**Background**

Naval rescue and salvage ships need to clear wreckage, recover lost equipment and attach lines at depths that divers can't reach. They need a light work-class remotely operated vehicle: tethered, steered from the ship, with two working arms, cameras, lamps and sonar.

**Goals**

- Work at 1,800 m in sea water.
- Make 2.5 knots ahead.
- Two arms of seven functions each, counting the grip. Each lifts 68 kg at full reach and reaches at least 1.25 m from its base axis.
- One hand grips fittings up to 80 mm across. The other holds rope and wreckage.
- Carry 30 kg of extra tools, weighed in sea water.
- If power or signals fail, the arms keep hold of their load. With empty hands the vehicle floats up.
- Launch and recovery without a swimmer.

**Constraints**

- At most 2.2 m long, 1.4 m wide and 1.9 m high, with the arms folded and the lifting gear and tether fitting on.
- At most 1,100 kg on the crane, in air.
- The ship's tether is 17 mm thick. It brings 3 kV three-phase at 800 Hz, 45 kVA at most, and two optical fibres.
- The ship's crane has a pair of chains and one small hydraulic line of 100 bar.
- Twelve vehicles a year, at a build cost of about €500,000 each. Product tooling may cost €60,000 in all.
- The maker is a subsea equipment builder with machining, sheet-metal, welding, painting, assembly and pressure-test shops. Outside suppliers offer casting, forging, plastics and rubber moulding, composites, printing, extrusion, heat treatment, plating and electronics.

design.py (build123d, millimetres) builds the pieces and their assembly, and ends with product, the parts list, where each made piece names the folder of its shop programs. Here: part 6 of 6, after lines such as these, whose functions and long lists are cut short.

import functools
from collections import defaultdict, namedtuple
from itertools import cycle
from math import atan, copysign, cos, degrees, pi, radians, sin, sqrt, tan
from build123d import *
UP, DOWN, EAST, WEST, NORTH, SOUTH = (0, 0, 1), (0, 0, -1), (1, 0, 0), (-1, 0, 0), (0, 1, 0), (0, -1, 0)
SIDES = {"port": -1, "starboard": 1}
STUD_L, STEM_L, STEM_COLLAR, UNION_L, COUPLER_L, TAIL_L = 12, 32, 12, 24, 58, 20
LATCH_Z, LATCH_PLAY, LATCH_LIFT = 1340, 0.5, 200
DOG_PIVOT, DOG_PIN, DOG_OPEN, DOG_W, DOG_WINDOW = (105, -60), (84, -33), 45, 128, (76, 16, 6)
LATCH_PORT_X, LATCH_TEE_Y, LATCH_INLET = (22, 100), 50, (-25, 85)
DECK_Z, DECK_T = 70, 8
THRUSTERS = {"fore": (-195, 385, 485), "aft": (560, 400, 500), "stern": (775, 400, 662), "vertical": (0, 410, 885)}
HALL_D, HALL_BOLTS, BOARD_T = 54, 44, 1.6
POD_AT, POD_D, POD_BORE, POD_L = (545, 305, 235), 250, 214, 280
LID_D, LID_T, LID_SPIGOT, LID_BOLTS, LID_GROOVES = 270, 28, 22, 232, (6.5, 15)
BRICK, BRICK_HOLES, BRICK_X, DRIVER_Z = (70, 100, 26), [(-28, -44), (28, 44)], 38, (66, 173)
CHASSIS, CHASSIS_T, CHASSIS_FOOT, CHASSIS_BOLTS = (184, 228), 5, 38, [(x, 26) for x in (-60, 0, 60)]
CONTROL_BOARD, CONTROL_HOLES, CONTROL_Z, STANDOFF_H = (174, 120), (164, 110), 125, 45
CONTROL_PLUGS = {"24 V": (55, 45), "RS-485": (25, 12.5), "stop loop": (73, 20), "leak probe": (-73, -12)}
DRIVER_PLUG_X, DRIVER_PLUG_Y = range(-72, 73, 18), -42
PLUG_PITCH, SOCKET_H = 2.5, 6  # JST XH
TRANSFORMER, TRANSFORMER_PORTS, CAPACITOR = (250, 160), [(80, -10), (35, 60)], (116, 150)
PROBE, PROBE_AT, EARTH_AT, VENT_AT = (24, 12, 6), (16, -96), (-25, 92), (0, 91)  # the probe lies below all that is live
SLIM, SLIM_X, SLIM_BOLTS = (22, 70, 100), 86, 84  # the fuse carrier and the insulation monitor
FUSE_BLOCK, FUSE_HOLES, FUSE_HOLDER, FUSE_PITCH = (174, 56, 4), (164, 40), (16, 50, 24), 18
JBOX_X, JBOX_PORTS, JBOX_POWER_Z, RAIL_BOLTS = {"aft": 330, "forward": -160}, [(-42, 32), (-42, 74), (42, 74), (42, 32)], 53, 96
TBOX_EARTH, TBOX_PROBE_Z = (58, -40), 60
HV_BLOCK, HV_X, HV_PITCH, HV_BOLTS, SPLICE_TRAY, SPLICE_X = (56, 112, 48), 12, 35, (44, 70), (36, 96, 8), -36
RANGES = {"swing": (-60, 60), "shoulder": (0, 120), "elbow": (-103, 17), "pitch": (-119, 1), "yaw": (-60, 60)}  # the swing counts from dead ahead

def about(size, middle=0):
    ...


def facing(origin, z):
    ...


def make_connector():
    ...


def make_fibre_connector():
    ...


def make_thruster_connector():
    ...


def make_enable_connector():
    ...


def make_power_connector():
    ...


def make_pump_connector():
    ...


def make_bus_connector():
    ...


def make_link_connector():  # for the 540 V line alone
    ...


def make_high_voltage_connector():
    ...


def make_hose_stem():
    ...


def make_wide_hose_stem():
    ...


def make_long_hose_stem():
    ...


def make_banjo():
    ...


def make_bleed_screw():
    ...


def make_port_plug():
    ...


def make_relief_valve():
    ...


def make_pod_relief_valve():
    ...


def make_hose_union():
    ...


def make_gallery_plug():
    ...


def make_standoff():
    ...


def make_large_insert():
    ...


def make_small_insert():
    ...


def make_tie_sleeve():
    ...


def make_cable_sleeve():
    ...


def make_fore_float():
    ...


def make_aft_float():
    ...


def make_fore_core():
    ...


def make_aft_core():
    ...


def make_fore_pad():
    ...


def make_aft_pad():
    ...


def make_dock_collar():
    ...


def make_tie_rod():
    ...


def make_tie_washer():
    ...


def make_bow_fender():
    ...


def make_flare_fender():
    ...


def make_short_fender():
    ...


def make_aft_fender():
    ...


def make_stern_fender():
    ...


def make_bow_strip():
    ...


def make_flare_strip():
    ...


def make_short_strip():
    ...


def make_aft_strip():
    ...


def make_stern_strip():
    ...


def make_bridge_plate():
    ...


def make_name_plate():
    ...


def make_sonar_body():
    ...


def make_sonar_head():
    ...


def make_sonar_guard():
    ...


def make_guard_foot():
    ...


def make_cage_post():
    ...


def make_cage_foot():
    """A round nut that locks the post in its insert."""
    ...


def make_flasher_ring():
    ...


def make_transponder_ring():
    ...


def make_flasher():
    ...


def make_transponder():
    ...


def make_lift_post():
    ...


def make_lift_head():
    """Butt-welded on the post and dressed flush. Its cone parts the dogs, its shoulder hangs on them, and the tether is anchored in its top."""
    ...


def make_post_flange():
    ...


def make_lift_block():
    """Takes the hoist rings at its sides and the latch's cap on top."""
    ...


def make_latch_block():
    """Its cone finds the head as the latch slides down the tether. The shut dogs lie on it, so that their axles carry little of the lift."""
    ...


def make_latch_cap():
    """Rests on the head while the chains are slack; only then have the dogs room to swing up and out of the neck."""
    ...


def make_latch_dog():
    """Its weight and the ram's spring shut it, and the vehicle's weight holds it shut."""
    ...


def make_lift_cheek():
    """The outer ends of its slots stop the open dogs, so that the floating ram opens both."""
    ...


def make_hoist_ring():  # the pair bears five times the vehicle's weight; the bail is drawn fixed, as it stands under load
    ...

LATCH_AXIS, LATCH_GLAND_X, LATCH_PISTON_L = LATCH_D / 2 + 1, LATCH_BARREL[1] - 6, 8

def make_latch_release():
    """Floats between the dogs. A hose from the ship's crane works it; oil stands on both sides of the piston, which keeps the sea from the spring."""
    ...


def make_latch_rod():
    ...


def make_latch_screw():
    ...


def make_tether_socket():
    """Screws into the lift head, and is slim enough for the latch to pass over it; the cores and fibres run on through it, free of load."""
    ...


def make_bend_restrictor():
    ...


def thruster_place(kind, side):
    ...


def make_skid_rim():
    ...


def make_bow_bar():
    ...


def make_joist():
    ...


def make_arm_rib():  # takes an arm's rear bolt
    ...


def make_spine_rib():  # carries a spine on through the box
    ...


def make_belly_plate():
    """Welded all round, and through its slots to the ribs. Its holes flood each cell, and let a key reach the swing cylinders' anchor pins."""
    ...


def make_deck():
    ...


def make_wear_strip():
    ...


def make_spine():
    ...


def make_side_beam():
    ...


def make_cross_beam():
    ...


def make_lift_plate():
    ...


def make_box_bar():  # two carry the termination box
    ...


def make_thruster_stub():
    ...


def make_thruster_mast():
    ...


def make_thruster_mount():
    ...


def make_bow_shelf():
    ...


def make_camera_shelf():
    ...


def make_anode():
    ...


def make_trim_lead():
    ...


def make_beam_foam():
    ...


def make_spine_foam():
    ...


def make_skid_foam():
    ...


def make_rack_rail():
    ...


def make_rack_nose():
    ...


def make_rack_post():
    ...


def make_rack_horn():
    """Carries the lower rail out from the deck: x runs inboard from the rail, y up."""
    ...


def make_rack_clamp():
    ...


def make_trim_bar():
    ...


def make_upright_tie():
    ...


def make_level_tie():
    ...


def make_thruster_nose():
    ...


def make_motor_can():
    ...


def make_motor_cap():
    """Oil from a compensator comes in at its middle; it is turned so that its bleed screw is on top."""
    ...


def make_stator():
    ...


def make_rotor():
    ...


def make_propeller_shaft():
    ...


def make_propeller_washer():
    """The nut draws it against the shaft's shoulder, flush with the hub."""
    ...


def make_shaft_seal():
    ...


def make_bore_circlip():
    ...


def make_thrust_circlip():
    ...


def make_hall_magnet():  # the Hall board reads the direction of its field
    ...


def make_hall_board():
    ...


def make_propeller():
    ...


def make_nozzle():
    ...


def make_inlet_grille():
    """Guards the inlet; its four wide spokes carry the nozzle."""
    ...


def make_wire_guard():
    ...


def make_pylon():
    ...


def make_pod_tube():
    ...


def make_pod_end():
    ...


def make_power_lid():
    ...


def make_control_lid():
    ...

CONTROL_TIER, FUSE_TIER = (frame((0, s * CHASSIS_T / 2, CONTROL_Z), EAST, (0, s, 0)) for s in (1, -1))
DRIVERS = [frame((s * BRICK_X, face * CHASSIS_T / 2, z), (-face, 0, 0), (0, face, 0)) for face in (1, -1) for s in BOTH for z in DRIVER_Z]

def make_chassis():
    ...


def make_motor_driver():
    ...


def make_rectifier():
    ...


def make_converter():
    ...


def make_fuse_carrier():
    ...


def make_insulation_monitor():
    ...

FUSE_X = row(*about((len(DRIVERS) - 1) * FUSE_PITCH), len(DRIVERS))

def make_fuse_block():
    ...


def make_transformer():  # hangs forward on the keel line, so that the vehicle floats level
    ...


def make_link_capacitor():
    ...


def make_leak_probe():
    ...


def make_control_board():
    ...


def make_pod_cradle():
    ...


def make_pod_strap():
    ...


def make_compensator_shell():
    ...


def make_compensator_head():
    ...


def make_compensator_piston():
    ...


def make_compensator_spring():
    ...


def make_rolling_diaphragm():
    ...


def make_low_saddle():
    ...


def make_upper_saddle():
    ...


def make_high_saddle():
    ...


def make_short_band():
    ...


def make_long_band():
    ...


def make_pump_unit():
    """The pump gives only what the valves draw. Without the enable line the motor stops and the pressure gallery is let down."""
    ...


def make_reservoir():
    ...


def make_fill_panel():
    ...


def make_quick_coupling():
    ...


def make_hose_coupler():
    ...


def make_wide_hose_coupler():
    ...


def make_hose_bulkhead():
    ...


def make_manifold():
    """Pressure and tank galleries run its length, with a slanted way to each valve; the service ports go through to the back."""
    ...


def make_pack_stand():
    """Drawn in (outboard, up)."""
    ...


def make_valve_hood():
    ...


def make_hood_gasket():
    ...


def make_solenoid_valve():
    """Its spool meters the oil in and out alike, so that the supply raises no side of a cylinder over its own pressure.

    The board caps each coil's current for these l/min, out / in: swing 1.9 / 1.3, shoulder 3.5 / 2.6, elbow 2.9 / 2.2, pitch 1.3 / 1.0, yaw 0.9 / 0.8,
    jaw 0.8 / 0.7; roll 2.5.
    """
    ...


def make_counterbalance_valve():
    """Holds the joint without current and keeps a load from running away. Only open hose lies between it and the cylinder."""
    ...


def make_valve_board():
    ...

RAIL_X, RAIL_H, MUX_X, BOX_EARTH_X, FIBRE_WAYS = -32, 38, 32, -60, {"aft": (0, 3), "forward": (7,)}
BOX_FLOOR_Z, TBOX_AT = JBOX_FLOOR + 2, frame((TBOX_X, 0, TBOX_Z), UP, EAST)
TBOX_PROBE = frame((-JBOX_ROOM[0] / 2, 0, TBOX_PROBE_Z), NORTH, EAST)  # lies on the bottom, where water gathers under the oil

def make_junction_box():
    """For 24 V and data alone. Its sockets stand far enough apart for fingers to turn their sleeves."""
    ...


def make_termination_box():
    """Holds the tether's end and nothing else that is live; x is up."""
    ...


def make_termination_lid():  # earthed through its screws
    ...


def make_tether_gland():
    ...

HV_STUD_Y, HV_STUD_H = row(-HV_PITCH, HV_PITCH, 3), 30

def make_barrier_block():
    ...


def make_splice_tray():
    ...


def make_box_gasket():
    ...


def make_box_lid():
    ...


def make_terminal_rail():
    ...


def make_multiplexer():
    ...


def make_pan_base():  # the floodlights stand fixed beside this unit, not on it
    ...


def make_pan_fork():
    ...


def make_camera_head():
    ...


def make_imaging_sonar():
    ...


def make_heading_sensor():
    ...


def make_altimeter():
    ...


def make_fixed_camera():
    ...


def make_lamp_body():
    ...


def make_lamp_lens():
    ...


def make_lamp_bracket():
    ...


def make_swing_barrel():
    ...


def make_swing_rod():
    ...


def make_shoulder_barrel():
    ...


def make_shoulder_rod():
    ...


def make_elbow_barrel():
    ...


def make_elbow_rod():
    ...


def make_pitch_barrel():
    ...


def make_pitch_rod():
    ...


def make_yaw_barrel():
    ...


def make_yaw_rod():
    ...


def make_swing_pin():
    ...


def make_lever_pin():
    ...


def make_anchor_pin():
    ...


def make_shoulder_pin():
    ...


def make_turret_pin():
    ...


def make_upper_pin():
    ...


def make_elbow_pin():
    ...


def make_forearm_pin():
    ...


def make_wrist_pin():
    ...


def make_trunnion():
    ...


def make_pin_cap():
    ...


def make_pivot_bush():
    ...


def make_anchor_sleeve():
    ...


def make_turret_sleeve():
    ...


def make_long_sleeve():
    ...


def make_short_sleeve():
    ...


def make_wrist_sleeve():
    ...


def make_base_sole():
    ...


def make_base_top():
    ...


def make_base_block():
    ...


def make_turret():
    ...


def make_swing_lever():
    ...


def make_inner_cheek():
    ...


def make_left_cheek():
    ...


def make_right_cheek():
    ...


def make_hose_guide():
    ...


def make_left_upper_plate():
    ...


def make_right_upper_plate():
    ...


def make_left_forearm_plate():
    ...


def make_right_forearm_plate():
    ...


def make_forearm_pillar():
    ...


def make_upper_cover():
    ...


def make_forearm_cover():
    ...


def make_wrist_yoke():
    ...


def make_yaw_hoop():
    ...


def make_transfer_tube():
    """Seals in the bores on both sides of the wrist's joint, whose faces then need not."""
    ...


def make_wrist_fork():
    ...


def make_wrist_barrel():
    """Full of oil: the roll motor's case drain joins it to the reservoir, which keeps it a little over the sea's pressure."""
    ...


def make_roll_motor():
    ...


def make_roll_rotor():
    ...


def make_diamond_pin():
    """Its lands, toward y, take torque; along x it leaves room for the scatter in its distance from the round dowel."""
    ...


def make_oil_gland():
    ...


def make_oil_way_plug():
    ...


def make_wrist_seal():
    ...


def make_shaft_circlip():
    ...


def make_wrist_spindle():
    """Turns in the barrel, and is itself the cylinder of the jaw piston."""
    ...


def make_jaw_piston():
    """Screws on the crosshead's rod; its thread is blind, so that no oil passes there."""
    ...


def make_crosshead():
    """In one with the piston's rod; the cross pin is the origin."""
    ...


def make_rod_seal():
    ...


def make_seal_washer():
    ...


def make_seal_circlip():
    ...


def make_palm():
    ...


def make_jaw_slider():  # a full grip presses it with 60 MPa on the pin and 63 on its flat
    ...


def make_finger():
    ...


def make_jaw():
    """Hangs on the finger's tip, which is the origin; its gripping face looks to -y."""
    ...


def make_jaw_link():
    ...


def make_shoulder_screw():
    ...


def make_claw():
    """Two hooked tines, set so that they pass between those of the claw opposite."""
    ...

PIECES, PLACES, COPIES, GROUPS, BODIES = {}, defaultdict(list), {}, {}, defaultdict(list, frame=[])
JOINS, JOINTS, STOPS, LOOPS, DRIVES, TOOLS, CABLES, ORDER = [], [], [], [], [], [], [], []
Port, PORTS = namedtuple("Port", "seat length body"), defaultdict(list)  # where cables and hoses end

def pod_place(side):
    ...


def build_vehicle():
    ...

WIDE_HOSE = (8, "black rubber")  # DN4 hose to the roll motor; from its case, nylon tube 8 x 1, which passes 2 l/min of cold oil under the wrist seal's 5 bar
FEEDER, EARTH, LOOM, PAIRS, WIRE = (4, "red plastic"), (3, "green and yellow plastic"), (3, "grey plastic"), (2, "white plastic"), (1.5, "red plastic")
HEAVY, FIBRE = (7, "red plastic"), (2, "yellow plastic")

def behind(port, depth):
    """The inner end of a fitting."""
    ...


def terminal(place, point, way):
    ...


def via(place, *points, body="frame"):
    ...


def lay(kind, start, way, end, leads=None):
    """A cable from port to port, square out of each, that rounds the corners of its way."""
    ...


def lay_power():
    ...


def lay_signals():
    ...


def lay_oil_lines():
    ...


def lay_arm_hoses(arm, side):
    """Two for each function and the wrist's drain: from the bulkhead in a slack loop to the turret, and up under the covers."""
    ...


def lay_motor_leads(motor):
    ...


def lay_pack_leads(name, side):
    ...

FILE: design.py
def lay_box_leads(name, x):
    box, rail_top = Pos(x, 0, DECK_Z), BOX_FLOOR_Z + RAIL_H
    for k, port in enumerate(PORTS[name] + PORTS[f"{name} power"]):
        at, y, z = port.seat.position - box.position
        end = copysign(1, at)
        climb = via(box, (end * 71, y, 61)) * (z < JBOX_POWER_Z - 1) + via(box, (end * 54, y, 65)) * (abs(y) < 1)
        if k in FIBRE_WAYS[name]:
            lay(FIBRE, behind(port, STUD_L), climb, terminal(box, (MUX_X, 0.7 * y, BOX_FLOOR_Z + BRICK[2]), UP), (10, 6))
        else:
            lay(LOOM, behind(port, STUD_L), climb, terminal(box, (RAIL_X + end * 7, y * (0.8 if climb else 0.4), rail_top), UP), (10, 9))
    lay(EARTH, behind(PORTS[f"{name} power"][0], STUD_L), [], terminal(box, (BOX_EARTH_X, 0, BOX_FLOOR_Z + 4), UP), (6, 14))
    for y in about(40):
        lay(LOOM, terminal(box, (RAIL_X + 20, y, 26), EAST), [], terminal(box, (MUX_X - BRICK[0] / 2, y, 26), WEST), (2, 2))


def lay_termination_leads():
    floor = TBOX_AT * Pos(0, 0, BOX_FLOOR_Z)
    tether, high, fibres, probe = (behind(port, STUD_L) for port in PORTS["termination"])
    over = HV_BLOCK[2] + 12
    for y in HV_STUD_Y:
        for port, s in ((tether, 1), (high, -1)):
            lay(FEEDER, port, [], terminal(floor, (HV_X + 2 * s, y, HV_STUD_H), UP), (over - 5 * s, over - 5 * s - HV_STUD_H))
    for port in (tether, high):
        lay(EARTH, port, [], terminal(floor, (*TBOX_EARTH, 4), UP), (30, 26))
    lay(FIBRE, tether, [], terminal(floor, (SPLICE_X, -10, SPLICE_TRAY[2]), UP), (over + 12, over + 12 - SPLICE_TRAY[2]))
    lay(FIBRE, terminal(floor, (SPLICE_X, -22, SPLICE_TRAY[2]), UP), [], fibres, (over - SPLICE_TRAY[2], over))
    lay(PAIRS, probe, [], terminal(TBOX_AT * TBOX_PROBE, (0, 0, PROBE[2]), UP), (20, 10))


def lay_power_pod():
    pod, crown = pod_place(-1) * Pos(0, 0, LID_SPIGOT), POD_L - 2 * LID_SPIGOT - CAPACITOR[1]
    low, pump, supply, bus = (behind(port, STUD_L) for port in PORTS["port pod"] + PORTS["port bus"])
    lay(HEAVY, supply, [], terminal(pod, (-55, -35, BRICK[2]), UP), (102, 36))
    lay(EARTH, supply, [], terminal(pod, (*EARTH_AT, 5), UP), (76, 29))
    for y in about(32):
        lay(HEAVY, terminal(pod, (-BRICK_X, y, crown), DOWN), [], terminal(pod, (-BRICK_X, y, BRICK[2]), UP))
    for kind, port, x, y in ((FEEDER, low, 20, -38), (HEAVY, bus, -25, 35)):
        lay(kind, port, [], terminal(pod, (x, y, BRICK[2]), UP), (86, 22))

    def slim(side, y, z):
        """A terminal of the fuse carrier (-1) or the insulation monitor (1)."""
        return terminal(pod, (side * (SLIM_X - SLIM[0] / 2), y, z), (-side, 0, 0))

    lay(FEEDER, terminal(pod, (-55, 28, BRICK[2]), UP), [], slim(-1, 28, 50), (16, 12))
    lay(FEEDER, slim(-1, 28, 72), [], pump, (24, 100))
    lay(FEEDER, slim(-1, 0, 60), [], terminal(pod, (20, 0, BRICK[2]), UP), (60, 30))
    lay(PAIRS, terminal(pod, (-12, 15, BRICK[2]), UP), [], slim(1, 15, 50), (20, 20))
    lay(EARTH, slim(1, 28, 72), [], terminal(pod, (*EARTH_AT, 5), UP), (20, 60))
    lay(LOOM, slim(1, -25, 72), [], low, (20, 100))
    lay(PAIRS, terminal(pod, (*PROBE_AT, PROBE[2]), UP), [], low, (20, 64))


def lay_control_pod():
    pod = pod_place(1) * Pos(0, 0, LID_SPIGOT)

    def socket(x, y):
        return terminal(pod * CONTROL_TIER, (x, y, STANDOFF_H + BOARD_T + SOCKET_H), UP)

    bus, pump, *motors, data = (behind(port, STUD_L) for port in PORTS["starboard bus"] + PORTS["starboard pod"])
    for k, (port, driver) in enumerate(zip(motors, DRIVERS)):
        x, start = about(10)[k % 2], DRIVER_Z[0] - DRIVER_Z[k % 2] - 25
        lay(FEEDER, port, via(pod * driver, (x, start, BRICK[2] + 14)), terminal(pod * driver, (x, 10, BRICK[2]), UP), (56, 14))
    fuses, in_rows = pod * FUSE_TIER * Pos(0, 0, STANDOFF_H), sorted(DRIVERS, key=lambda at: at.position.X)
    lay(HEAVY, bus, via(pod, (-12, -92, CONTROL_Z - 40)), terminal(fuses, (FUSE_X[3], 0, FUSE_HOLDER[2]), UP), (70, 22))
    for x, driver in zip(FUSE_X, in_rows):
        side, face, end = (copysign(1, v) for v in driver.position - (0, 0, CONTROL_Z))
        z = CONTROL_Z + end * (40 + 3 * face)
        lay(FEEDER, terminal(fuses, (x, end * FUSE_HOLDER[1] / 2, 14), (0, end, 0)), via(pod, (side * 80, -52, z), (side * 98, -29, z)),
            terminal(pod, (side * (BRICK_X + BRICK[0] / 2), face * 13, z), (side, 0, 0)), (15 + 3 * face, 26))
    lay(EARTH, bus, via(pod, (-76, -67, 18), (-99, -20, 15), (-99, 20, 15), (-70, 70, 20)), terminal(pod, (*EARTH_AT, 5), UP), (52, 13))
    for k, (kind, plug) in enumerate(zip((LOOM, PAIRS, PAIRS), CONTROL_PLUGS.values())):
        lay(kind, data, via(pod, (98, -20, 40 + 4 * k), (98, 25, 45 + 4 * k), (72, 69, 50 + 4 * k)), socket(*plug), (45, 14))
    lay(PAIRS, socket(*CONTROL_PLUGS["leak probe"]), via(pod, (-73, 64, 55), (-98, 25, 50), (-98, -25, 45), (-75, -60, 35)),
        terminal(pod, (*PROBE_AT, PROBE[2]), UP), (9, 20))
    lay(PAIRS, socket(DRIVER_PLUG_X[0], DRIVER_PLUG_Y), [], pump, (9, 150))
    for x, driver in zip(DRIVER_PLUG_X[1:], in_rows):
        face, z = copysign(1, driver.position.Y), driver.position.Z + 33
        top, turn = face * (CHASSIS_T / 2 + BRICK[2]), CHASSIS[1] + 4
        lay(PAIRS, socket(x, DRIVER_PLUG_Y), via(pod, (x, 64, turn), *[(x, top + 9 * face, turn - back) for back in (0, 14)]),
            terminal(pod, (x, top, z), (0, face, 0)), (9, 9))


def lay_latch_hose():
    """Goes up beside the chains to the ship's crane."""
    ram, (x, y) = COPIES["Latch release-1"][1], LATCH_INLET
    ends = [Port(ram * facing(point, way), 0, "latch barrel") for point, way in (((x, y + STEM_L, LATCH_AXIS), NORTH), ((x + 45, y + 270, LATCH_AXIS), SOUTH))]
    lay(WIDE_HOSE, ends[0], [], ends[1])


def lay_cables():
    lay_latch_hose()
    lay_power()
    lay_signals()
    lay_oil_lines()
    for name, side in SIDES.items():
        lay_arm_hoses(name, side)
        lay_pack_leads(name, side)
        for kind in THRUSTERS:
            lay_motor_leads(thruster_place(kind, side))
    for name, x in JBOX_X.items():
        lay_box_leads(name, x)
    lay_termination_leads()
    lay_power_pod()
    lay_control_pod()


def in_tree_order(joints):
    parent = {joint["moves"]: joint["on"] for joint in joints}

    def depth(body):
        return 1 + depth(parent[body]) if body in parent else 0

    return sorted(joints, key=lambda joint: depth(joint["moves"]))


def propellers(turns, *kinds):
    return {f"{name} {kind} propeller": 360 * turns for name in SIDES for kind in kinds}


if __name__ == "__main__":
    build_vehicle()
    lay_cables()
    assembly = Compound(children=[
        *[at * make_deck() for at in PLACES["Deck"]],  # Deck
        *[at * make_joist() for at in PLACES["Joist"]],  # Joist
        *[at * make_skid_rim() for at in PLACES["Skid rim"]],  # Skid rim
        *[at * make_bow_bar() for at in PLACES["Bow bar"]],  # Bow bar
        *[at * make_spine() for at in PLACES["Spine"]],  # Spine
        *[at * make_lift_plate() for at in PLACES["Lift plate"]],  # Lift plate
        *[at * make_box_bar() for at in PLACES["Box bar"]],  # Box bar
        *[at * make_camera_shelf() for at in PLACES["Camera shelf"]],  # Camera shelf
        *[at * make_cross_beam() for at in PLACES["Cross beam"]],  # Cross beam
        *[at * make_bow_shelf() for at in PLACES["Bow shelf"]],  # Bow shelf
        *[at * make_pod_cradle() for at in PLACES["Pod cradle"]],  # Pod cradle
        *[at * make_pack_stand() for at in PLACES["Pack stand"]],  # Pack stand
        *[at * make_hose_bulkhead() for at in PLACES["Hose bulkhead"]],  # Hose bulkhead
        *[at * make_side_beam() for at in PLACES["Side beam"]],  # Side beam
        *[at * make_thruster_mount() for at in PLACES["Thruster mount"]],  # Thruster mount
        *[at * make_thruster_stub() for at in PLACES["Thruster stub"]],  # Thruster stub
        *[at * make_thruster_mast() for at in PLACES["Thruster mast"]],  # Thruster mast
        *[at * make_trim_lead() for at in PLACES["Trim lead"]],  # Trim lead
        *[at * PIECES["Cap screw M8x16"]() for at in PLACES["Cap screw M8x16"]],  # Cap screw M8x16
        *[at * make_anode() for at in PLACES["Anode"]],  # Anode
        *[at * PIECES["Cap screw M8x20"]() for at in PLACES["Cap screw M8x20"]],  # Cap screw M8x20
        *[at * make_post_flange() for at in PLACES["Post flange"]],  # Post flange
        *[at * make_lift_post() for at in PLACES["Lift post"]],  # Lift post
        *[at * PIECES["Cap screw M16x60"]() for at in PLACES["Cap screw M16x60"]],  # Cap screw M16x60
        *[at * PIECES["Lock nut M16"]() for at in PLACES["Lock nut M16"]],  # Lock nut M16
        *[at * make_transformer() for at in PLACES["Transformer"]],  # Transformer
        *[at * PIECES["Cap screw M16x180"]() for at in PLACES["Cap screw M16x180"]],  # Cap screw M16x180
        *[at * make_high_voltage_connector() for at in PLACES["High voltage connector"]],  # High voltage connector
        *[at * make_bus_connector() for at in PLACES["Bus connector"]],  # Bus connector
        *[at * make_junction_box() for at in PLACES["Junction box"]],  # Junction box
        *[at * PIECES["Cap screw M4x6"]() for at in PLACES["Cap screw M4x6"]],  # Cap screw M4x6
        *[at * make_terminal_rail() for at in PLACES["Terminal rail"]],  # Terminal rail
        *[at * PIECES["Button screw M4x10"]() for at in PLACES["Button screw M4x10"]],  # Button screw M4x10
        *[at * make_multiplexer() for at in PLACES["Multiplexer"]],  # Multiplexer
        *[at * PIECES["Cap screw M4x30"]() for at in PLACES["Cap screw M4x30"]],  # Cap screw M4x30
        *[at * make_fibre_connector() for at in PLACES["Fibre connector"]],  # Fibre connector
        *[at * make_connector() for at in PLACES["Connector"]],  # Connector
        *[at * make_power_connector() for at in PLACES["Power connector"]],  # Power connector
        *[at * make_box_gasket() for at in PLACES["Box gasket"]],  # Box gasket
        *[at * make_box_lid() for at in PLACES["Box lid"]],  # Box lid
        *[at * PIECES["Cap screw M5x30"]() for at in PLACES["Cap screw M5x30"]],  # Cap screw M5x30
        *[at * make_long_hose_stem() for at in PLACES["Long hose stem"]],  # Long hose stem
        *[at * make_bleed_screw() for at in PLACES["Bleed screw"]],  # Bleed screw
        *[at * PIECES["Cap screw M6x16"]() for at in PLACES["Cap screw M6x16"]],  # Cap screw M6x16
        *[at * make_termination_box() for at in PLACES["Termination box"]],  # Termination box
        *[at * make_barrier_block() for at in PLACES["Barrier block"]],  # Barrier block
        *[at * make_splice_tray() for at in PLACES["Splice tray"]],  # Splice tray
        *[at * make_leak_probe() for at in PLACES["Leak probe"]],  # Leak probe
        *[at * make_tether_gland() for at in PLACES["Tether gland"]],  # Tether gland
        *[at * make_termination_lid() for at in PLACES["Termination lid"]],  # Termination lid
        *[at * PIECES["Cap screw M5x25"]() for at in PLACES["Cap screw M5x25"]],  # Cap screw M5x25
        *[at * make_hose_stem() for at in PLACES["Hose stem"]],  # Hose stem
        *[at * PIECES["Cap screw M6x20"]() for at in PLACES["Cap screw M6x20"]],  # Cap screw M6x20
        *[at * make_base_sole() for at in PLACES["Base sole"]],  # Base sole
        *[at * make_pivot_bush() for at in PLACES["Pivot bush"]],  # Pivot bush
        *[at * make_base_block() for at in PLACES["Base block"]],  # Base block
        *[at * PIECES["Dowel 16x36"]() for at in PLACES["Dowel 16x36"]],  # Dowel 16x36
        *[at * make_anchor_sleeve() for at in PLACES["Anchor sleeve"]],  # Anchor sleeve
        *[at * make_swing_barrel() for at in PLACES["Swing barrel"]],  # Swing barrel
        *[at * make_swing_rod() for at in PLACES["Swing rod"]],  # Swing rod
        *[at * make_banjo() for at in PLACES["Banjo"]],  # Banjo
        *[at * make_base_top() for at in PLACES["Base top"]],  # Base top
        *[at * PIECES["Cap screw M12x130"]() for at in PLACES["Cap screw M12x130"]],  # Cap screw M12x130
        *[at * make_anchor_pin() for at in PLACES["Anchor pin"]],  # Anchor pin
        *[at * PIECES["Button screw M3x12"]() for at in PLACES["Button screw M3x12"]],  # Button screw M3x12
        *[at * make_pin_cap() for at in PLACES["Pin cap"]],  # Pin cap
        *[at * PIECES["Countersunk screw M6x16"]() for at in PLACES["Countersunk screw M6x16"]],  # Countersunk screw M6x16
        *[at * make_turret() for at in PLACES["Turret"]],  # Turret
        *[at * make_swing_lever() for at in PLACES["Swing lever"]],  # Swing lever
        *[at * PIECES["Cap screw M8x30"]() for at in PLACES["Cap screw M8x30"]],  # Cap screw M8x30
        *[at * PIECES["Dowel 10x28"]() for at in PLACES["Dowel 10x28"]],  # Dowel 10x28
        *[at * make_swing_pin() for at in PLACES["Swing pin"]],  # Swing pin
        *[at * make_lever_pin() for at in PLACES["Lever pin"]],  # Lever pin
        *[at * make_inner_cheek() for at in PLACES["Inner cheek"]],  # Inner cheek
        *[at * make_right_cheek() for at in PLACES["Right cheek"]],  # Right cheek
        *[at * PIECES["Cap screw M10x50"]() for at in PLACES["Cap screw M10x50"]],  # Cap screw M10x50
        *[at * make_left_cheek() for at in PLACES["Left cheek"]],  # Left cheek
        *[at * make_hose_guide() for at in PLACES["Hose guide"]],  # Hose guide
        *[at * make_wrist_yoke() for at in PLACES["Wrist yoke"]],  # Wrist yoke
        *[at * make_yaw_barrel() for at in PLACES["Yaw barrel"]],  # Yaw barrel
        *[at * make_yaw_rod() for at in PLACES["Yaw rod"]],  # Yaw rod
        *[at * make_yaw_hoop() for at in PLACES["Yaw hoop"]],  # Yaw hoop
        *[at * PIECES["Cap screw M10x35"]() for at in PLACES["Cap screw M10x35"]],  # Cap screw M10x35
        *[at * PIECES["Dowel 12x120"]() for at in PLACES["Dowel 12x120"]],  # Dowel 12x120
        *[at * make_wrist_barrel() for at in PLACES["Wrist barrel"]],  # Wrist barrel
        *[at * make_wrist_seal() for at in PLACES["Wrist seal"]],  # Wrist seal
        *[at * PIECES["Bearing 6010 inner ring"]() for at in PLACES["Bearing 6010 inner ring"]],  # Bearing 6010 inner ring
        *[at * PIECES["Bearing 6010 outer ring"]() for at in PLACES["Bearing 6010 outer ring"]],  # Bearing 6010 outer ring
        *[at * make_oil_gland() for at in PLACES["Oil gland"]],  # Oil gland
        *[at * make_wrist_spindle() for at in PLACES["Wrist spindle"]],  # Wrist spindle
        *[at * make_oil_way_plug() for at in PLACES["Oil way plug"]],  # Oil way plug
        *[at * make_shaft_circlip() for at in PLACES["Shaft circlip"]],  # Shaft circlip
        *[at * make_roll_motor() for at in PLACES["Roll motor"]],  # Roll motor
        *[at * make_roll_rotor() for at in PLACES["Roll rotor"]],  # Roll rotor
        *[at * PIECES["O ring 76x2.5"]() for at in PLACES["O ring 76x2.5"]],  # O ring 76x2.5
        *[at * PIECES["Dowel 8x16"]() for at in PLACES["Dowel 8x16"]],  # Dowel 8x16
        *[at * make_diamond_pin() for at in PLACES["Diamond pin"]],  # Diamond pin
        *[at * make_transfer_tube() for at in PLACES["Transfer tube"]],  # Transfer tube
        *[at * make_wrist_fork() for at in PLACES["Wrist fork"]],  # Wrist fork
        *[at * PIECES["Cap screw M8x40"]() for at in PLACES["Cap screw M8x40"]],  # Cap screw M8x40
        *[at * PIECES["Cap screw M5x40"]() for at in PLACES["Cap screw M5x40"]],  # Cap screw M5x40
        *[at * make_jaw_piston() for at in PLACES["Jaw piston"]],  # Jaw piston
        *[at * PIECES["O ring 34x2.5"]() for at in PLACES["O ring 34x2.5"]],  # O ring 34x2.5
        *[at * make_palm() for at in PLACES["Palm"]],  # Palm
        *[at * make_rod_seal() for at in PLACES["Rod seal"]],  # Rod seal
        *[at * make_crosshead() for at in PLACES["Crosshead"]],  # Crosshead
        *[at * make_finger() for at in PLACES["Finger"]],  # Finger
        *[at * make_jaw_slider() for at in PLACES["Jaw slider"]],  # Jaw slider
        *[at * PIECES["Dowel 10x60"]() for at in PLACES["Dowel 10x60"]],  # Dowel 10x60
        *[at * make_jaw() for at in PLACES["Jaw"]],  # Jaw
        *[at * make_jaw_link() for at in PLACES["Jaw link"]],  # Jaw link
        *[at * make_shoulder_screw() for at in PLACES["Shoulder screw"]],  # Shoulder screw
        *[at * PIECES["Dowel 16x39"]() for at in PLACES["Dowel 16x39"]],  # Dowel 16x39
        *[at * make_wrist_pin() for at in PLACES["Wrist pin"]],  # Wrist pin
        *[at * PIECES["Dowel 12x40"]() for at in PLACES["Dowel 12x40"]],  # Dowel 12x40
        *[at * make_pitch_barrel() for at in PLACES["Pitch barrel"]],  # Pitch barrel
        *[at * make_pitch_rod() for at in PLACES["Pitch rod"]],  # Pitch rod
        *[at * PIECES["Dowel 12x60"]() for at in PLACES["Dowel 12x60"]],  # Dowel 12x60
        *[at * make_right_forearm_plate() for at in PLACES["Right forearm plate"]],  # Right forearm plate
        *[at * make_trunnion() for at in PLACES["Trunnion"]],  # Trunnion
        *[at * PIECES["Countersunk screw M4x16"]() for at in PLACES["Countersunk screw M4x16"]],  # Countersunk screw M4x16
        *[at * make_left_forearm_plate() for at in PLACES["Left forearm plate"]],  # Left forearm plate
        *[at * make_forearm_pillar() for at in PLACES["Forearm pillar"]],  # Forearm pillar
        *[at * PIECES["Countersunk screw M6x25"]() for at in PLACES["Countersunk screw M6x25"]],  # Countersunk screw M6x25
        *[at * make_elbow_barrel() for at in PLACES["Elbow barrel"]],  # Elbow barrel
        *[at * make_elbow_rod() for at in PLACES["Elbow rod"]],  # Elbow rod
        *[at * make_wrist_sleeve() for at in PLACES["Wrist sleeve"]],  # Wrist sleeve
        *[at * make_forearm_pin() for at in PLACES["Forearm pin"]],  # Forearm pin
        *[at * make_right_upper_plate() for at in PLACES["Right upper plate"]],  # Right upper plate
        *[at * make_left_upper_plate() for at in PLACES["Left upper plate"]],  # Left upper plate
        *[at * make_elbow_pin() for at in PLACES["Elbow pin"]],  # Elbow pin
        *[at * make_shoulder_barrel() for at in PLACES["Shoulder barrel"]],  # Shoulder barrel
        *[at * make_shoulder_rod() for at in PLACES["Shoulder rod"]],  # Shoulder rod
        *[at * make_short_sleeve() for at in PLACES["Short sleeve"]],  # Short sleeve
        *[at * make_long_sleeve() for at in PLACES["Long sleeve"]],  # Long sleeve
        *[at * make_upper_pin() for at in PLACES["Upper pin"]],  # Upper pin
        *[at * make_upper_cover() for at in PLACES["Upper cover"]],  # Upper cover
        *[at * make_forearm_cover() for at in PLACES["Forearm cover"]],  # Forearm cover
        *[at * make_shoulder_pin() for at in PLACES["Shoulder pin"]],  # Shoulder pin
        *[at * make_turret_sleeve() for at in PLACES["Turret sleeve"]],  # Turret sleeve
        *[at * make_turret_pin() for at in PLACES["Turret pin"]],  # Turret pin
        *[at * PIECES["Cap screw M12x45"]() for at in PLACES["Cap screw M12x45"]],  # Cap screw M12x45
        *[at * PIECES["Lock nut M12"]() for at in PLACES["Lock nut M12"]],  # Lock nut M12
        *[at * make_hose_coupler() for at in PLACES["Hose coupler"]],  # Hose coupler
        *[at * make_pod_tube() for at in PLACES["Pod tube"]],  # Pod tube
        *[at * make_pod_end() for at in PLACES["Pod end"]],  # Pod end
        *[at * make_power_lid() for at in PLACES["Power lid"]],  # Power lid
        *[at * PIECES["O ring 208.4x3.5"]() for at in PLACES["O ring 208.4x3.5"]],  # O ring 208.4x3.5
        *[at * PIECES["Cap screw M5x12"]() for at in PLACES["Cap screw M5x12"]],  # Cap screw M5x12
        *[at * make_link_capacitor() for at in PLACES["Link capacitor"]],  # Link capacitor
        *[at * make_rectifier() for at in PLACES["Rectifier"]],  # Rectifier
        *[at * make_converter() for at in PLACES["Converter"]],  # Converter
        *[at * PIECES["Cap screw M6x40"]() for at in PLACES["Cap screw M6x40"]],  # Cap screw M6x40
        *[at * make_gallery_plug() for at in PLACES["Gallery plug"]],  # Gallery plug
        *[at * make_pod_strap() for at in PLACES["Pod strap"]],  # Pod strap
        *[at * make_low_saddle() for at in PLACES["Low saddle"]],  # Low saddle
        *[at * PIECES["Cap screw M6x25"]() for at in PLACES["Cap screw M6x25"]],  # Cap screw M6x25
        *[at * make_pump_unit() for at in PLACES["Pump unit"]],  # Pump unit
        *[at * make_short_band() for at in PLACES["Short band"]],  # Short band
        *[at * make_hose_union() for at in PLACES["Hose union"]],  # Hose union
        *[at * make_high_saddle() for at in PLACES["High saddle"]],  # High saddle
        *[at * PIECES["Cap screw M6x80"]() for at in PLACES["Cap screw M6x80"]],  # Cap screw M6x80
        *[at * make_compensator_shell() for at in PLACES["Compensator shell"]],  # Compensator shell
        *[at * make_compensator_spring() for at in PLACES["Compensator spring"]],  # Compensator spring
        *[at * make_compensator_piston() for at in PLACES["Compensator piston"]],  # Compensator piston
        *[at * make_rolling_diaphragm() for at in PLACES["Rolling diaphragm"]],  # Rolling diaphragm
        *[at * make_compensator_head() for at in PLACES["Compensator head"]],  # Compensator head
        *[at * PIECES["Cap screw M5x90"]() for at in PLACES["Cap screw M5x90"]],  # Cap screw M5x90
        *[at * make_relief_valve() for at in PLACES["Relief valve"]],  # Relief valve
        *[at * make_port_plug() for at in PLACES["Port plug"]],  # Port plug
        *[at * make_long_band() for at in PLACES["Long band"]],  # Long band

        *[at * make_manifold() for at in PLACES["Manifold"]],  # Manifold
        *[at * make_solenoid_valve() for at in PLACES["Solenoid valve"]],  # Solenoid valve
        *[at * make_standoff() for at in PLACES["Standoff"]],  # Standoff
        *[at * make_valve_board() for at in PLACES["Valve board"]],  # Valve board
        *[at * PIECES["Cap screw M3x8"]() for at in PLACES["Cap screw M3x8"]],  # Cap screw M3x8
        *[at * make_hood_gasket() for at in PLACES["Hood gasket"]],  # Hood gasket
        *[at * make_valve_hood() for at in PLACES["Valve hood"]],  # Valve hood
        *[at * PIECES["Cap screw M8x80"]() for at in PLACES["Cap screw M8x80"]],  # Cap screw M8x80
        *[at * make_propeller_shaft() for at in PLACES["Propeller shaft"]],  # Propeller shaft
        *[at * PIECES["Bearing 6003 inner ring"]() for at in PLACES["Bearing 6003 inner ring"]],  # Bearing 6003 inner ring
        *[at * PIECES["Bearing 6003 outer ring"]() for at in PLACES["Bearing 6003 outer ring"]],  # Bearing 6003 outer ring
        *[at * make_motor_can() for at in PLACES["Motor can"]],  # Motor can
        *[at * make_stator() for at in PLACES["Stator"]],  # Stator
        *[at * make_hall_board() for at in PLACES["Hall board"]],  # Hall board
        *[at * PIECES["Cap screw M3x6"]() for at in PLACES["Cap screw M3x6"]],  # Cap screw M3x6
        *[at * PIECES["O ring 60x2"]() for at in PLACES["O ring 60x2"]],  # O ring 60x2
        *[at * make_motor_cap() for at in PLACES["Motor cap"]],  # Motor cap
        *[at * PIECES["Button screw M4x20"]() for at in PLACES["Button screw M4x20"]],  # Button screw M4x20
        *[at * make_thruster_nose() for at in PLACES["Thruster nose"]],  # Thruster nose
        *[at * PIECES["O ring 86x2.5"]() for at in PLACES["O ring 86x2.5"]],  # O ring 86x2.5
        *[at * make_bore_circlip() for at in PLACES["Bore circlip"]],  # Bore circlip
        *[at * make_rotor() for at in PLACES["Rotor"]],  # Rotor
        *[at * PIECES["Bearing 6001 inner ring"]() for at in PLACES["Bearing 6001 inner ring"]],  # Bearing 6001 inner ring
        *[at * PIECES["Bearing 6001 outer ring"]() for at in PLACES["Bearing 6001 outer ring"]],  # Bearing 6001 outer ring
        *[at * make_hall_magnet() for at in PLACES["Hall magnet"]],  # Hall magnet
        *[at * PIECES["Button screw M4x12"]() for at in PLACES["Button screw M4x12"]],  # Button screw M4x12
        *[at * make_shaft_seal() for at in PLACES["Shaft seal"]],  # Shaft seal
        *[at * make_inlet_grille() for at in PLACES["Inlet grille"]],  # Inlet grille
        *[at * PIECES["Dowel 6x30"]() for at in PLACES["Dowel 6x30"]],  # Dowel 6x30
        *[at * make_propeller() for at in PLACES["Propeller"]],  # Propeller
        *[at * make_propeller_washer() for at in PLACES["Propeller washer"]],  # Propeller washer
        *[at * PIECES["Lock nut M10"]() for at in PLACES["Lock nut M10"]],  # Lock nut M10
        *[at * make_nozzle() for at in PLACES["Nozzle"]],  # Nozzle
        *[at * PIECES["Tapping screw 4.2x19"]() for at in PLACES["Tapping screw 4.2x19"]],  # Tapping screw 4.2x19
        *[at * make_wire_guard() for at in PLACES["Wire guard"]],  # Wire guard
        *[at * PIECES["Tapping screw 2.9x13"]() for at in PLACES["Tapping screw 2.9x13"]],  # Tapping screw 2.9x13
        *[at * make_pylon() for at in PLACES["Pylon"]],  # Pylon
        *[at * PIECES["Cap screw M10x25"]() for at in PLACES["Cap screw M10x25"]],  # Cap screw M10x25
        *[at * make_claw() for at in PLACES["Claw"]],  # Claw
        *[at * make_control_lid() for at in PLACES["Control lid"]],  # Control lid
        *[at * make_chassis() for at in PLACES["Chassis"]],  # Chassis
        *[at * make_motor_driver() for at in PLACES["Motor driver"]],  # Motor driver
        *[at * make_control_board() for at in PLACES["Control board"]],  # Control board
        *[at * make_reservoir() for at in PLACES["Reservoir"]],  # Reservoir
        *[at * make_altimeter() for at in PLACES["Altimeter"]],  # Altimeter
        *[at * make_fill_panel() for at in PLACES["Fill panel"]],  # Fill panel
        *[at * PIECES["Cap screw M5x16"]() for at in PLACES["Cap screw M5x16"]],  # Cap screw M5x16
        *[at * make_quick_coupling() for at in PLACES["Quick coupling"]],  # Quick coupling
        *[at * make_fixed_camera() for at in PLACES["Fixed camera"]],  # Fixed camera
        *[at * PIECES["Cap screw M5x20"]() for at in PLACES["Cap screw M5x20"]],  # Cap screw M5x20
        *[at * make_pan_base() for at in PLACES["Pan base"]],  # Pan base
        *[at * make_pan_fork() for at in PLACES["Pan fork"]],  # Pan fork
        *[at * make_camera_head() for at in PLACES["Camera head"]],  # Camera head
        *[at * make_imaging_sonar() for at in PLACES["Imaging sonar"]],  # Imaging sonar
        *[at * make_heading_sensor() for at in PLACES["Heading sensor"]],  # Heading sensor
        *[at * make_lamp_bracket() for at in PLACES["Lamp bracket"]],  # Lamp bracket
        *[at * make_lamp_body() for at in PLACES["Lamp body"]],  # Lamp body
        *[at * make_lamp_lens() for at in PLACES["Lamp lens"]],  # Lamp lens
        *[at * PIECES["Cap screw M10x16"]() for at in PLACES["Cap screw M10x16"]],  # Cap screw M10x16
        *[at * make_rack_horn() for at in PLACES["Rack horn"]],  # Rack horn
        *[at * make_wear_strip() for at in PLACES["Wear strip"]],  # Wear strip
        *[at * PIECES["Cap screw M6x12"]() for at in PLACES["Cap screw M6x12"]],  # Cap screw M6x12
        *[at * make_rack_rail() for at in PLACES["Rack rail"]],  # Rack rail
        *[at * make_rack_post() for at in PLACES["Rack post"]],  # Rack post
        *[at * make_rack_nose() for at in PLACES["Rack nose"]],  # Rack nose
        *[at * make_rack_clamp() for at in PLACES["Rack clamp"]],  # Rack clamp
        *[at * PIECES["Cap screw M6x30"]() for at in PLACES["Cap screw M6x30"]],  # Cap screw M6x30
        *[at * make_trim_bar() for at in PLACES["Trim bar"]],  # Trim bar
        *[at * make_upright_tie() for at in PLACES["Upright tie"]],  # Upright tie
        *[at * make_level_tie() for at in PLACES["Level tie"]],  # Level tie
        *[at * make_fore_float() for at in PLACES["Fore float"]],  # Fore float
        *[at * make_large_insert() for at in PLACES["Large insert"]],  # Large insert
        *[at * make_small_insert() for at in PLACES["Small insert"]],  # Small insert
        *[at * make_tie_sleeve() for at in PLACES["Tie sleeve"]],  # Tie sleeve
        *[at * make_cable_sleeve() for at in PLACES["Cable sleeve"]],  # Cable sleeve
        *[at * make_fore_core() for at in PLACES["Fore core"]],  # Fore core
        *[at * make_aft_float() for at in PLACES["Aft float"]],  # Aft float
        *[at * make_aft_core() for at in PLACES["Aft core"]],  # Aft core
        *[at * make_fore_pad() for at in PLACES["Fore pad"]],  # Fore pad
        *[at * make_aft_pad() for at in PLACES["Aft pad"]],  # Aft pad
        *[at * make_tie_rod() for at in PLACES["Tie rod"]],  # Tie rod
        *[at * make_tie_washer() for at in PLACES["Tie washer"]],  # Tie washer
        *[at * make_dock_collar() for at in PLACES["Dock collar"]],  # Dock collar
        *[at * make_sonar_body() for at in PLACES["Sonar body"]],  # Sonar body
        *[at * make_sonar_head() for at in PLACES["Sonar head"]],  # Sonar head
        *[at * make_guard_foot() for at in PLACES["Guard foot"]],  # Guard foot
        *[at * make_sonar_guard() for at in PLACES["Sonar guard"]],  # Sonar guard
        *[at * PIECES["Button screw M8x25"]() for at in PLACES["Button screw M8x25"]],  # Button screw M8x25
        *[at * make_flasher() for at in PLACES["Flasher"]],  # Flasher
        *[at * make_cage_post() for at in PLACES["Cage post"]],  # Cage post
        *[at * make_cage_foot() for at in PLACES["Cage foot"]],  # Cage foot
        *[at * make_flasher_ring() for at in PLACES["Flasher ring"]],  # Flasher ring
        *[at * make_transponder() for at in PLACES["Transponder"]],  # Transponder
        *[at * make_transponder_ring() for at in PLACES["Transponder ring"]],  # Transponder ring
        *[at * make_bow_fender() for at in PLACES["Bow fender"]],  # Bow fender
        *[at * make_bow_strip() for at in PLACES["Bow strip"]],  # Bow strip
        *[at * make_stern_fender() for at in PLACES["Stern fender"]],  # Stern fender
        *[at * make_stern_strip() for at in PLACES["Stern strip"]],  # Stern strip
        *[at * make_flare_fender() for at in PLACES["Flare fender"]],  # Flare fender
        *[at * make_flare_strip() for at in PLACES["Flare strip"]],  # Flare strip
        *[at * make_short_fender() for at in PLACES["Short fender"]],  # Short fender
        *[at * make_short_strip() for at in PLACES["Short strip"]],  # Short strip
        *[at * make_aft_fender() for at in PLACES["Aft fender"]],  # Aft fender
        *[at * make_aft_strip() for at in PLACES["Aft strip"]],  # Aft strip
        *[at * make_bridge_plate() for at in PLACES["Bridge plate"]],  # Bridge plate
        *[at * PIECES["Countersunk screw M8x35"]() for at in PLACES["Countersunk screw M8x35"]],  # Countersunk screw M8x35
        *[at * make_name_plate() for at in PLACES["Name plate"]],  # Name plate
        *[at * PIECES["Button screw M5x12"]() for at in PLACES["Button screw M5x12"]],  # Button screw M5x12
        *[at * make_latch_block() for at in PLACES["Latch block"]],  # Latch block
        *[at * make_lift_block() for at in PLACES["Lift block"]],  # Lift block
        *[at * make_lift_cheek() for at in PLACES["Lift cheek"]],  # Lift cheek
        *[at * PIECES["Cap screw M12x30"]() for at in PLACES["Cap screw M12x30"]],  # Cap screw M12x30
        *[at * make_hoist_ring() for at in PLACES["Hoist ring"]],  # Hoist ring
        *[at * make_latch_release() for at in PLACES["Latch release"]],  # Latch release
        *[at * make_tether_socket() for at in PLACES["Tether socket"]],  # Tether socket
        *[at * make_bend_restrictor() for at in PLACES["Bend restrictor"]],  # Bend restrictor
        *[at * PIECES["Cap screw M10x30"]() for at in PLACES["Cap screw M10x30"]],  # Cap screw M10x30
        *[at * make_arm_rib() for at in PLACES["Arm rib"]],  # Arm rib
        *[at * make_spine_rib() for at in PLACES["Spine rib"]],  # Spine rib
        *[at * make_belly_plate() for at in PLACES["Belly plate"]],  # Belly plate
        *[at * make_lift_head() for at in PLACES["Lift head"]],  # Lift head
        *[at * make_latch_cap() for at in PLACES["Latch cap"]],  # Latch cap
        *[at * make_latch_dog() for at in PLACES["Latch dog"]],  # Latch dog
        *[at * make_latch_rod() for at in PLACES["Latch rod"]],  # Latch rod
        *[at * make_latch_screw() for at in PLACES["Latch screw"]],  # Latch screw
        *[at * make_thruster_connector() for at in PLACES["Thruster connector"]],  # Thruster connector
        *[at * make_enable_connector() for at in PLACES["Enable connector"]],  # Enable connector
        *[at * make_pump_connector() for at in PLACES["Pump connector"]],  # Pump connector
        *[at * make_pod_relief_valve() for at in PLACES["Pod relief valve"]],  # Pod relief valve
        *[at * make_fuse_carrier() for at in PLACES["Fuse carrier"]],  # Fuse carrier
        *[at * make_fuse_block() for at in PLACES["Fuse block"]],  # Fuse block
        *[at * make_insulation_monitor() for at in PLACES["Insulation monitor"]],  # Insulation monitor
        *[at * make_counterbalance_valve() for at in PLACES["Counterbalance valve"]],  # Counterbalance valve
        *[at * make_wide_hose_stem() for at in PLACES["Wide hose stem"]],  # Wide hose stem
        *[at * make_wide_hose_coupler() for at in PLACES["Wide hose coupler"]],  # Wide hose coupler
        *[at * make_thrust_circlip() for at in PLACES["Thrust circlip"]],  # Thrust circlip
        *[at * make_seal_washer() for at in PLACES["Seal washer"]],  # Seal washer
        *[at * make_seal_circlip() for at in PLACES["Seal circlip"]],  # Seal circlip
        *[at * PIECES["Dowel 12x160"]() for at in PLACES["Dowel 12x160"]],  # Dowel 12x160
        *[at * PIECES["Cap screw M12x55"]() for at in PLACES["Cap screw M12x55"]],  # Cap screw M12x55
        *[at * PIECES["Cap screw M4x70"]() for at in PLACES["Cap screw M4x70"]],  # Cap screw M4x70
        *[at * PIECES["Cap screw M3x10"]() for at in PLACES["Cap screw M3x10"]],  # Cap screw M3x10
        *[at * make_beam_foam() for at in PLACES["Beam foam"]],  # Beam foam
        *[at * make_spine_foam() for at in PLACES["Spine foam"]],  # Spine foam
        *[at * make_skid_foam() for at in PLACES["Skid foam"]],  # Skid foam
        *[at * make_upper_saddle() for at in PLACES["Upper saddle"]],  # Upper saddle
        *[at * make_link_connector() for at in PLACES["Link connector"]],  # Link connector
    ])

    product = {
        "name": "Light work-class ROV with two hydraulic arms",
        "yearly": 12,
        "pieces": {name: piece.listed() for name, piece in PIECES.items()},
        "bodies": BODIES,
        "joins": JOINS,  # every screw is A4-80 and set with thread locker, which is not listed
        "joints": in_tree_order(JOINTS),
        "stops": STOPS,
        "loops": LOOPS,
        "drives": DRIVES,
        "tools": TOOLS,
        "balances": True,  # it swims
        # Rails, at the drives' peak without the control board's cap: the tether brings 3 kV, 800 Hz, 9 A through its gland to the barrier block in the termination box, and 5 kV connectors
        #   take it on to the transformer (45 kVA), whose 400 V, 65 A go to the port pod through 100 A connectors. No junction box has more than 24 V.
        #   540 V 79 A of 100, from the fused rectifier: one cable to the starboard pod (70 A of 100), where each driver has a 12 A fuse; one through 16 A fuses to the pump.
        #   The port pod's insulation monitor watches the 400 V and 540 V side. It and that pod's leak probe report on the 24 V cable's signal cores.
        #   24 V 18 A of 25, from the converter: one cable to the aft box, one on to the forward box.
        #   Oil, 210 bar and up to 10 l/min, from the power unit: through the galleries of both valve packs and back to the reservoir.
        # Data: the tether's two fibres are spliced in the termination box, and run by optical connectors to the multiplexers in the aft and the forward box.
        # Thrusters: 4.4 A each, 8.8 A at peak, 40 A in all by the control board's cap, from eight 10 A drivers in the starboard pod; one cable each carries the phases and the Hall board's signals.
        # Power unit: a second cable brings CAN and the enable line from the control board's ninth driver plug.
        # Arms: each cylinder, roll motor and jaw piston has two hoses from its valve, whose counterbalance plate holds it; the valve board drives the coils
        #   (0.5 A each), with 24 V and RS-485 on one cable from the aft box. The pilot commands their rates, by the cameras; they have no encoders.
        # Sensors, a cable each: altimeter, stern camera and transponder from the aft box; both sonars, heading sensor, the termination box's leak probe,
        #   bow camera, lamps and the pan and tilt camera (with its own drivers and encoders) from the forward box. The flasher has its own cell.
        # Stop: the pilot's button, or either insulation monitor, opens the tether's contactor on deck and, by the multiplexer, the control board's relay,
        #   which feeds the enable line of all nine drivers; without current the valves spring shut and the pump unloads.
        "cables": CABLES,
        "order": ORDER,  # cables and hoses are plugged in last; then oil is pumped in at the stern panel until it runs from each bleed screw
        "show": [
            {"move": {"port dog": DOG_OPEN, "starboard dog": DOG_OPEN}, "seconds": 0.5},
            {"move": {**propellers(2, *THRUSTERS), "latch": LATCH_LIFT, "pan": 45, "tilt": 20, "port swing": 20, "starboard swing": -20}, "seconds": 1.2},
            {"move": {**propellers(4, *THRUSTERS), "pan": 0, "port shoulder": 70, "port elbow": -85, "port pitch": -60, "starboard shoulder": 62,
                      "starboard elbow": -70, "starboard pitch": -65,
                      "port jaw": 11, "starboard jaw": 11}, "seconds": 1.6},
            {"move": {**propellers(5, *THRUSTERS), "port swing": -5, "starboard swing": 0, "port yaw": -25, "starboard yaw": 15, "starboard roll": 90,
                      "starboard jaw": -10}, "seconds": 1},
            {"move": {**propellers(6, *THRUSTERS), "port jaw": -10, "port roll": 270}, "seconds": 1.2},
            {"move": {**propellers(8, *THRUSTERS), "tilt": 0, **{f"{name} {joint}": 0 for name in SIDES for joint in RANGES}}, "seconds": 1.5},
        ],
        "spec": {"grams": 990000},
    }
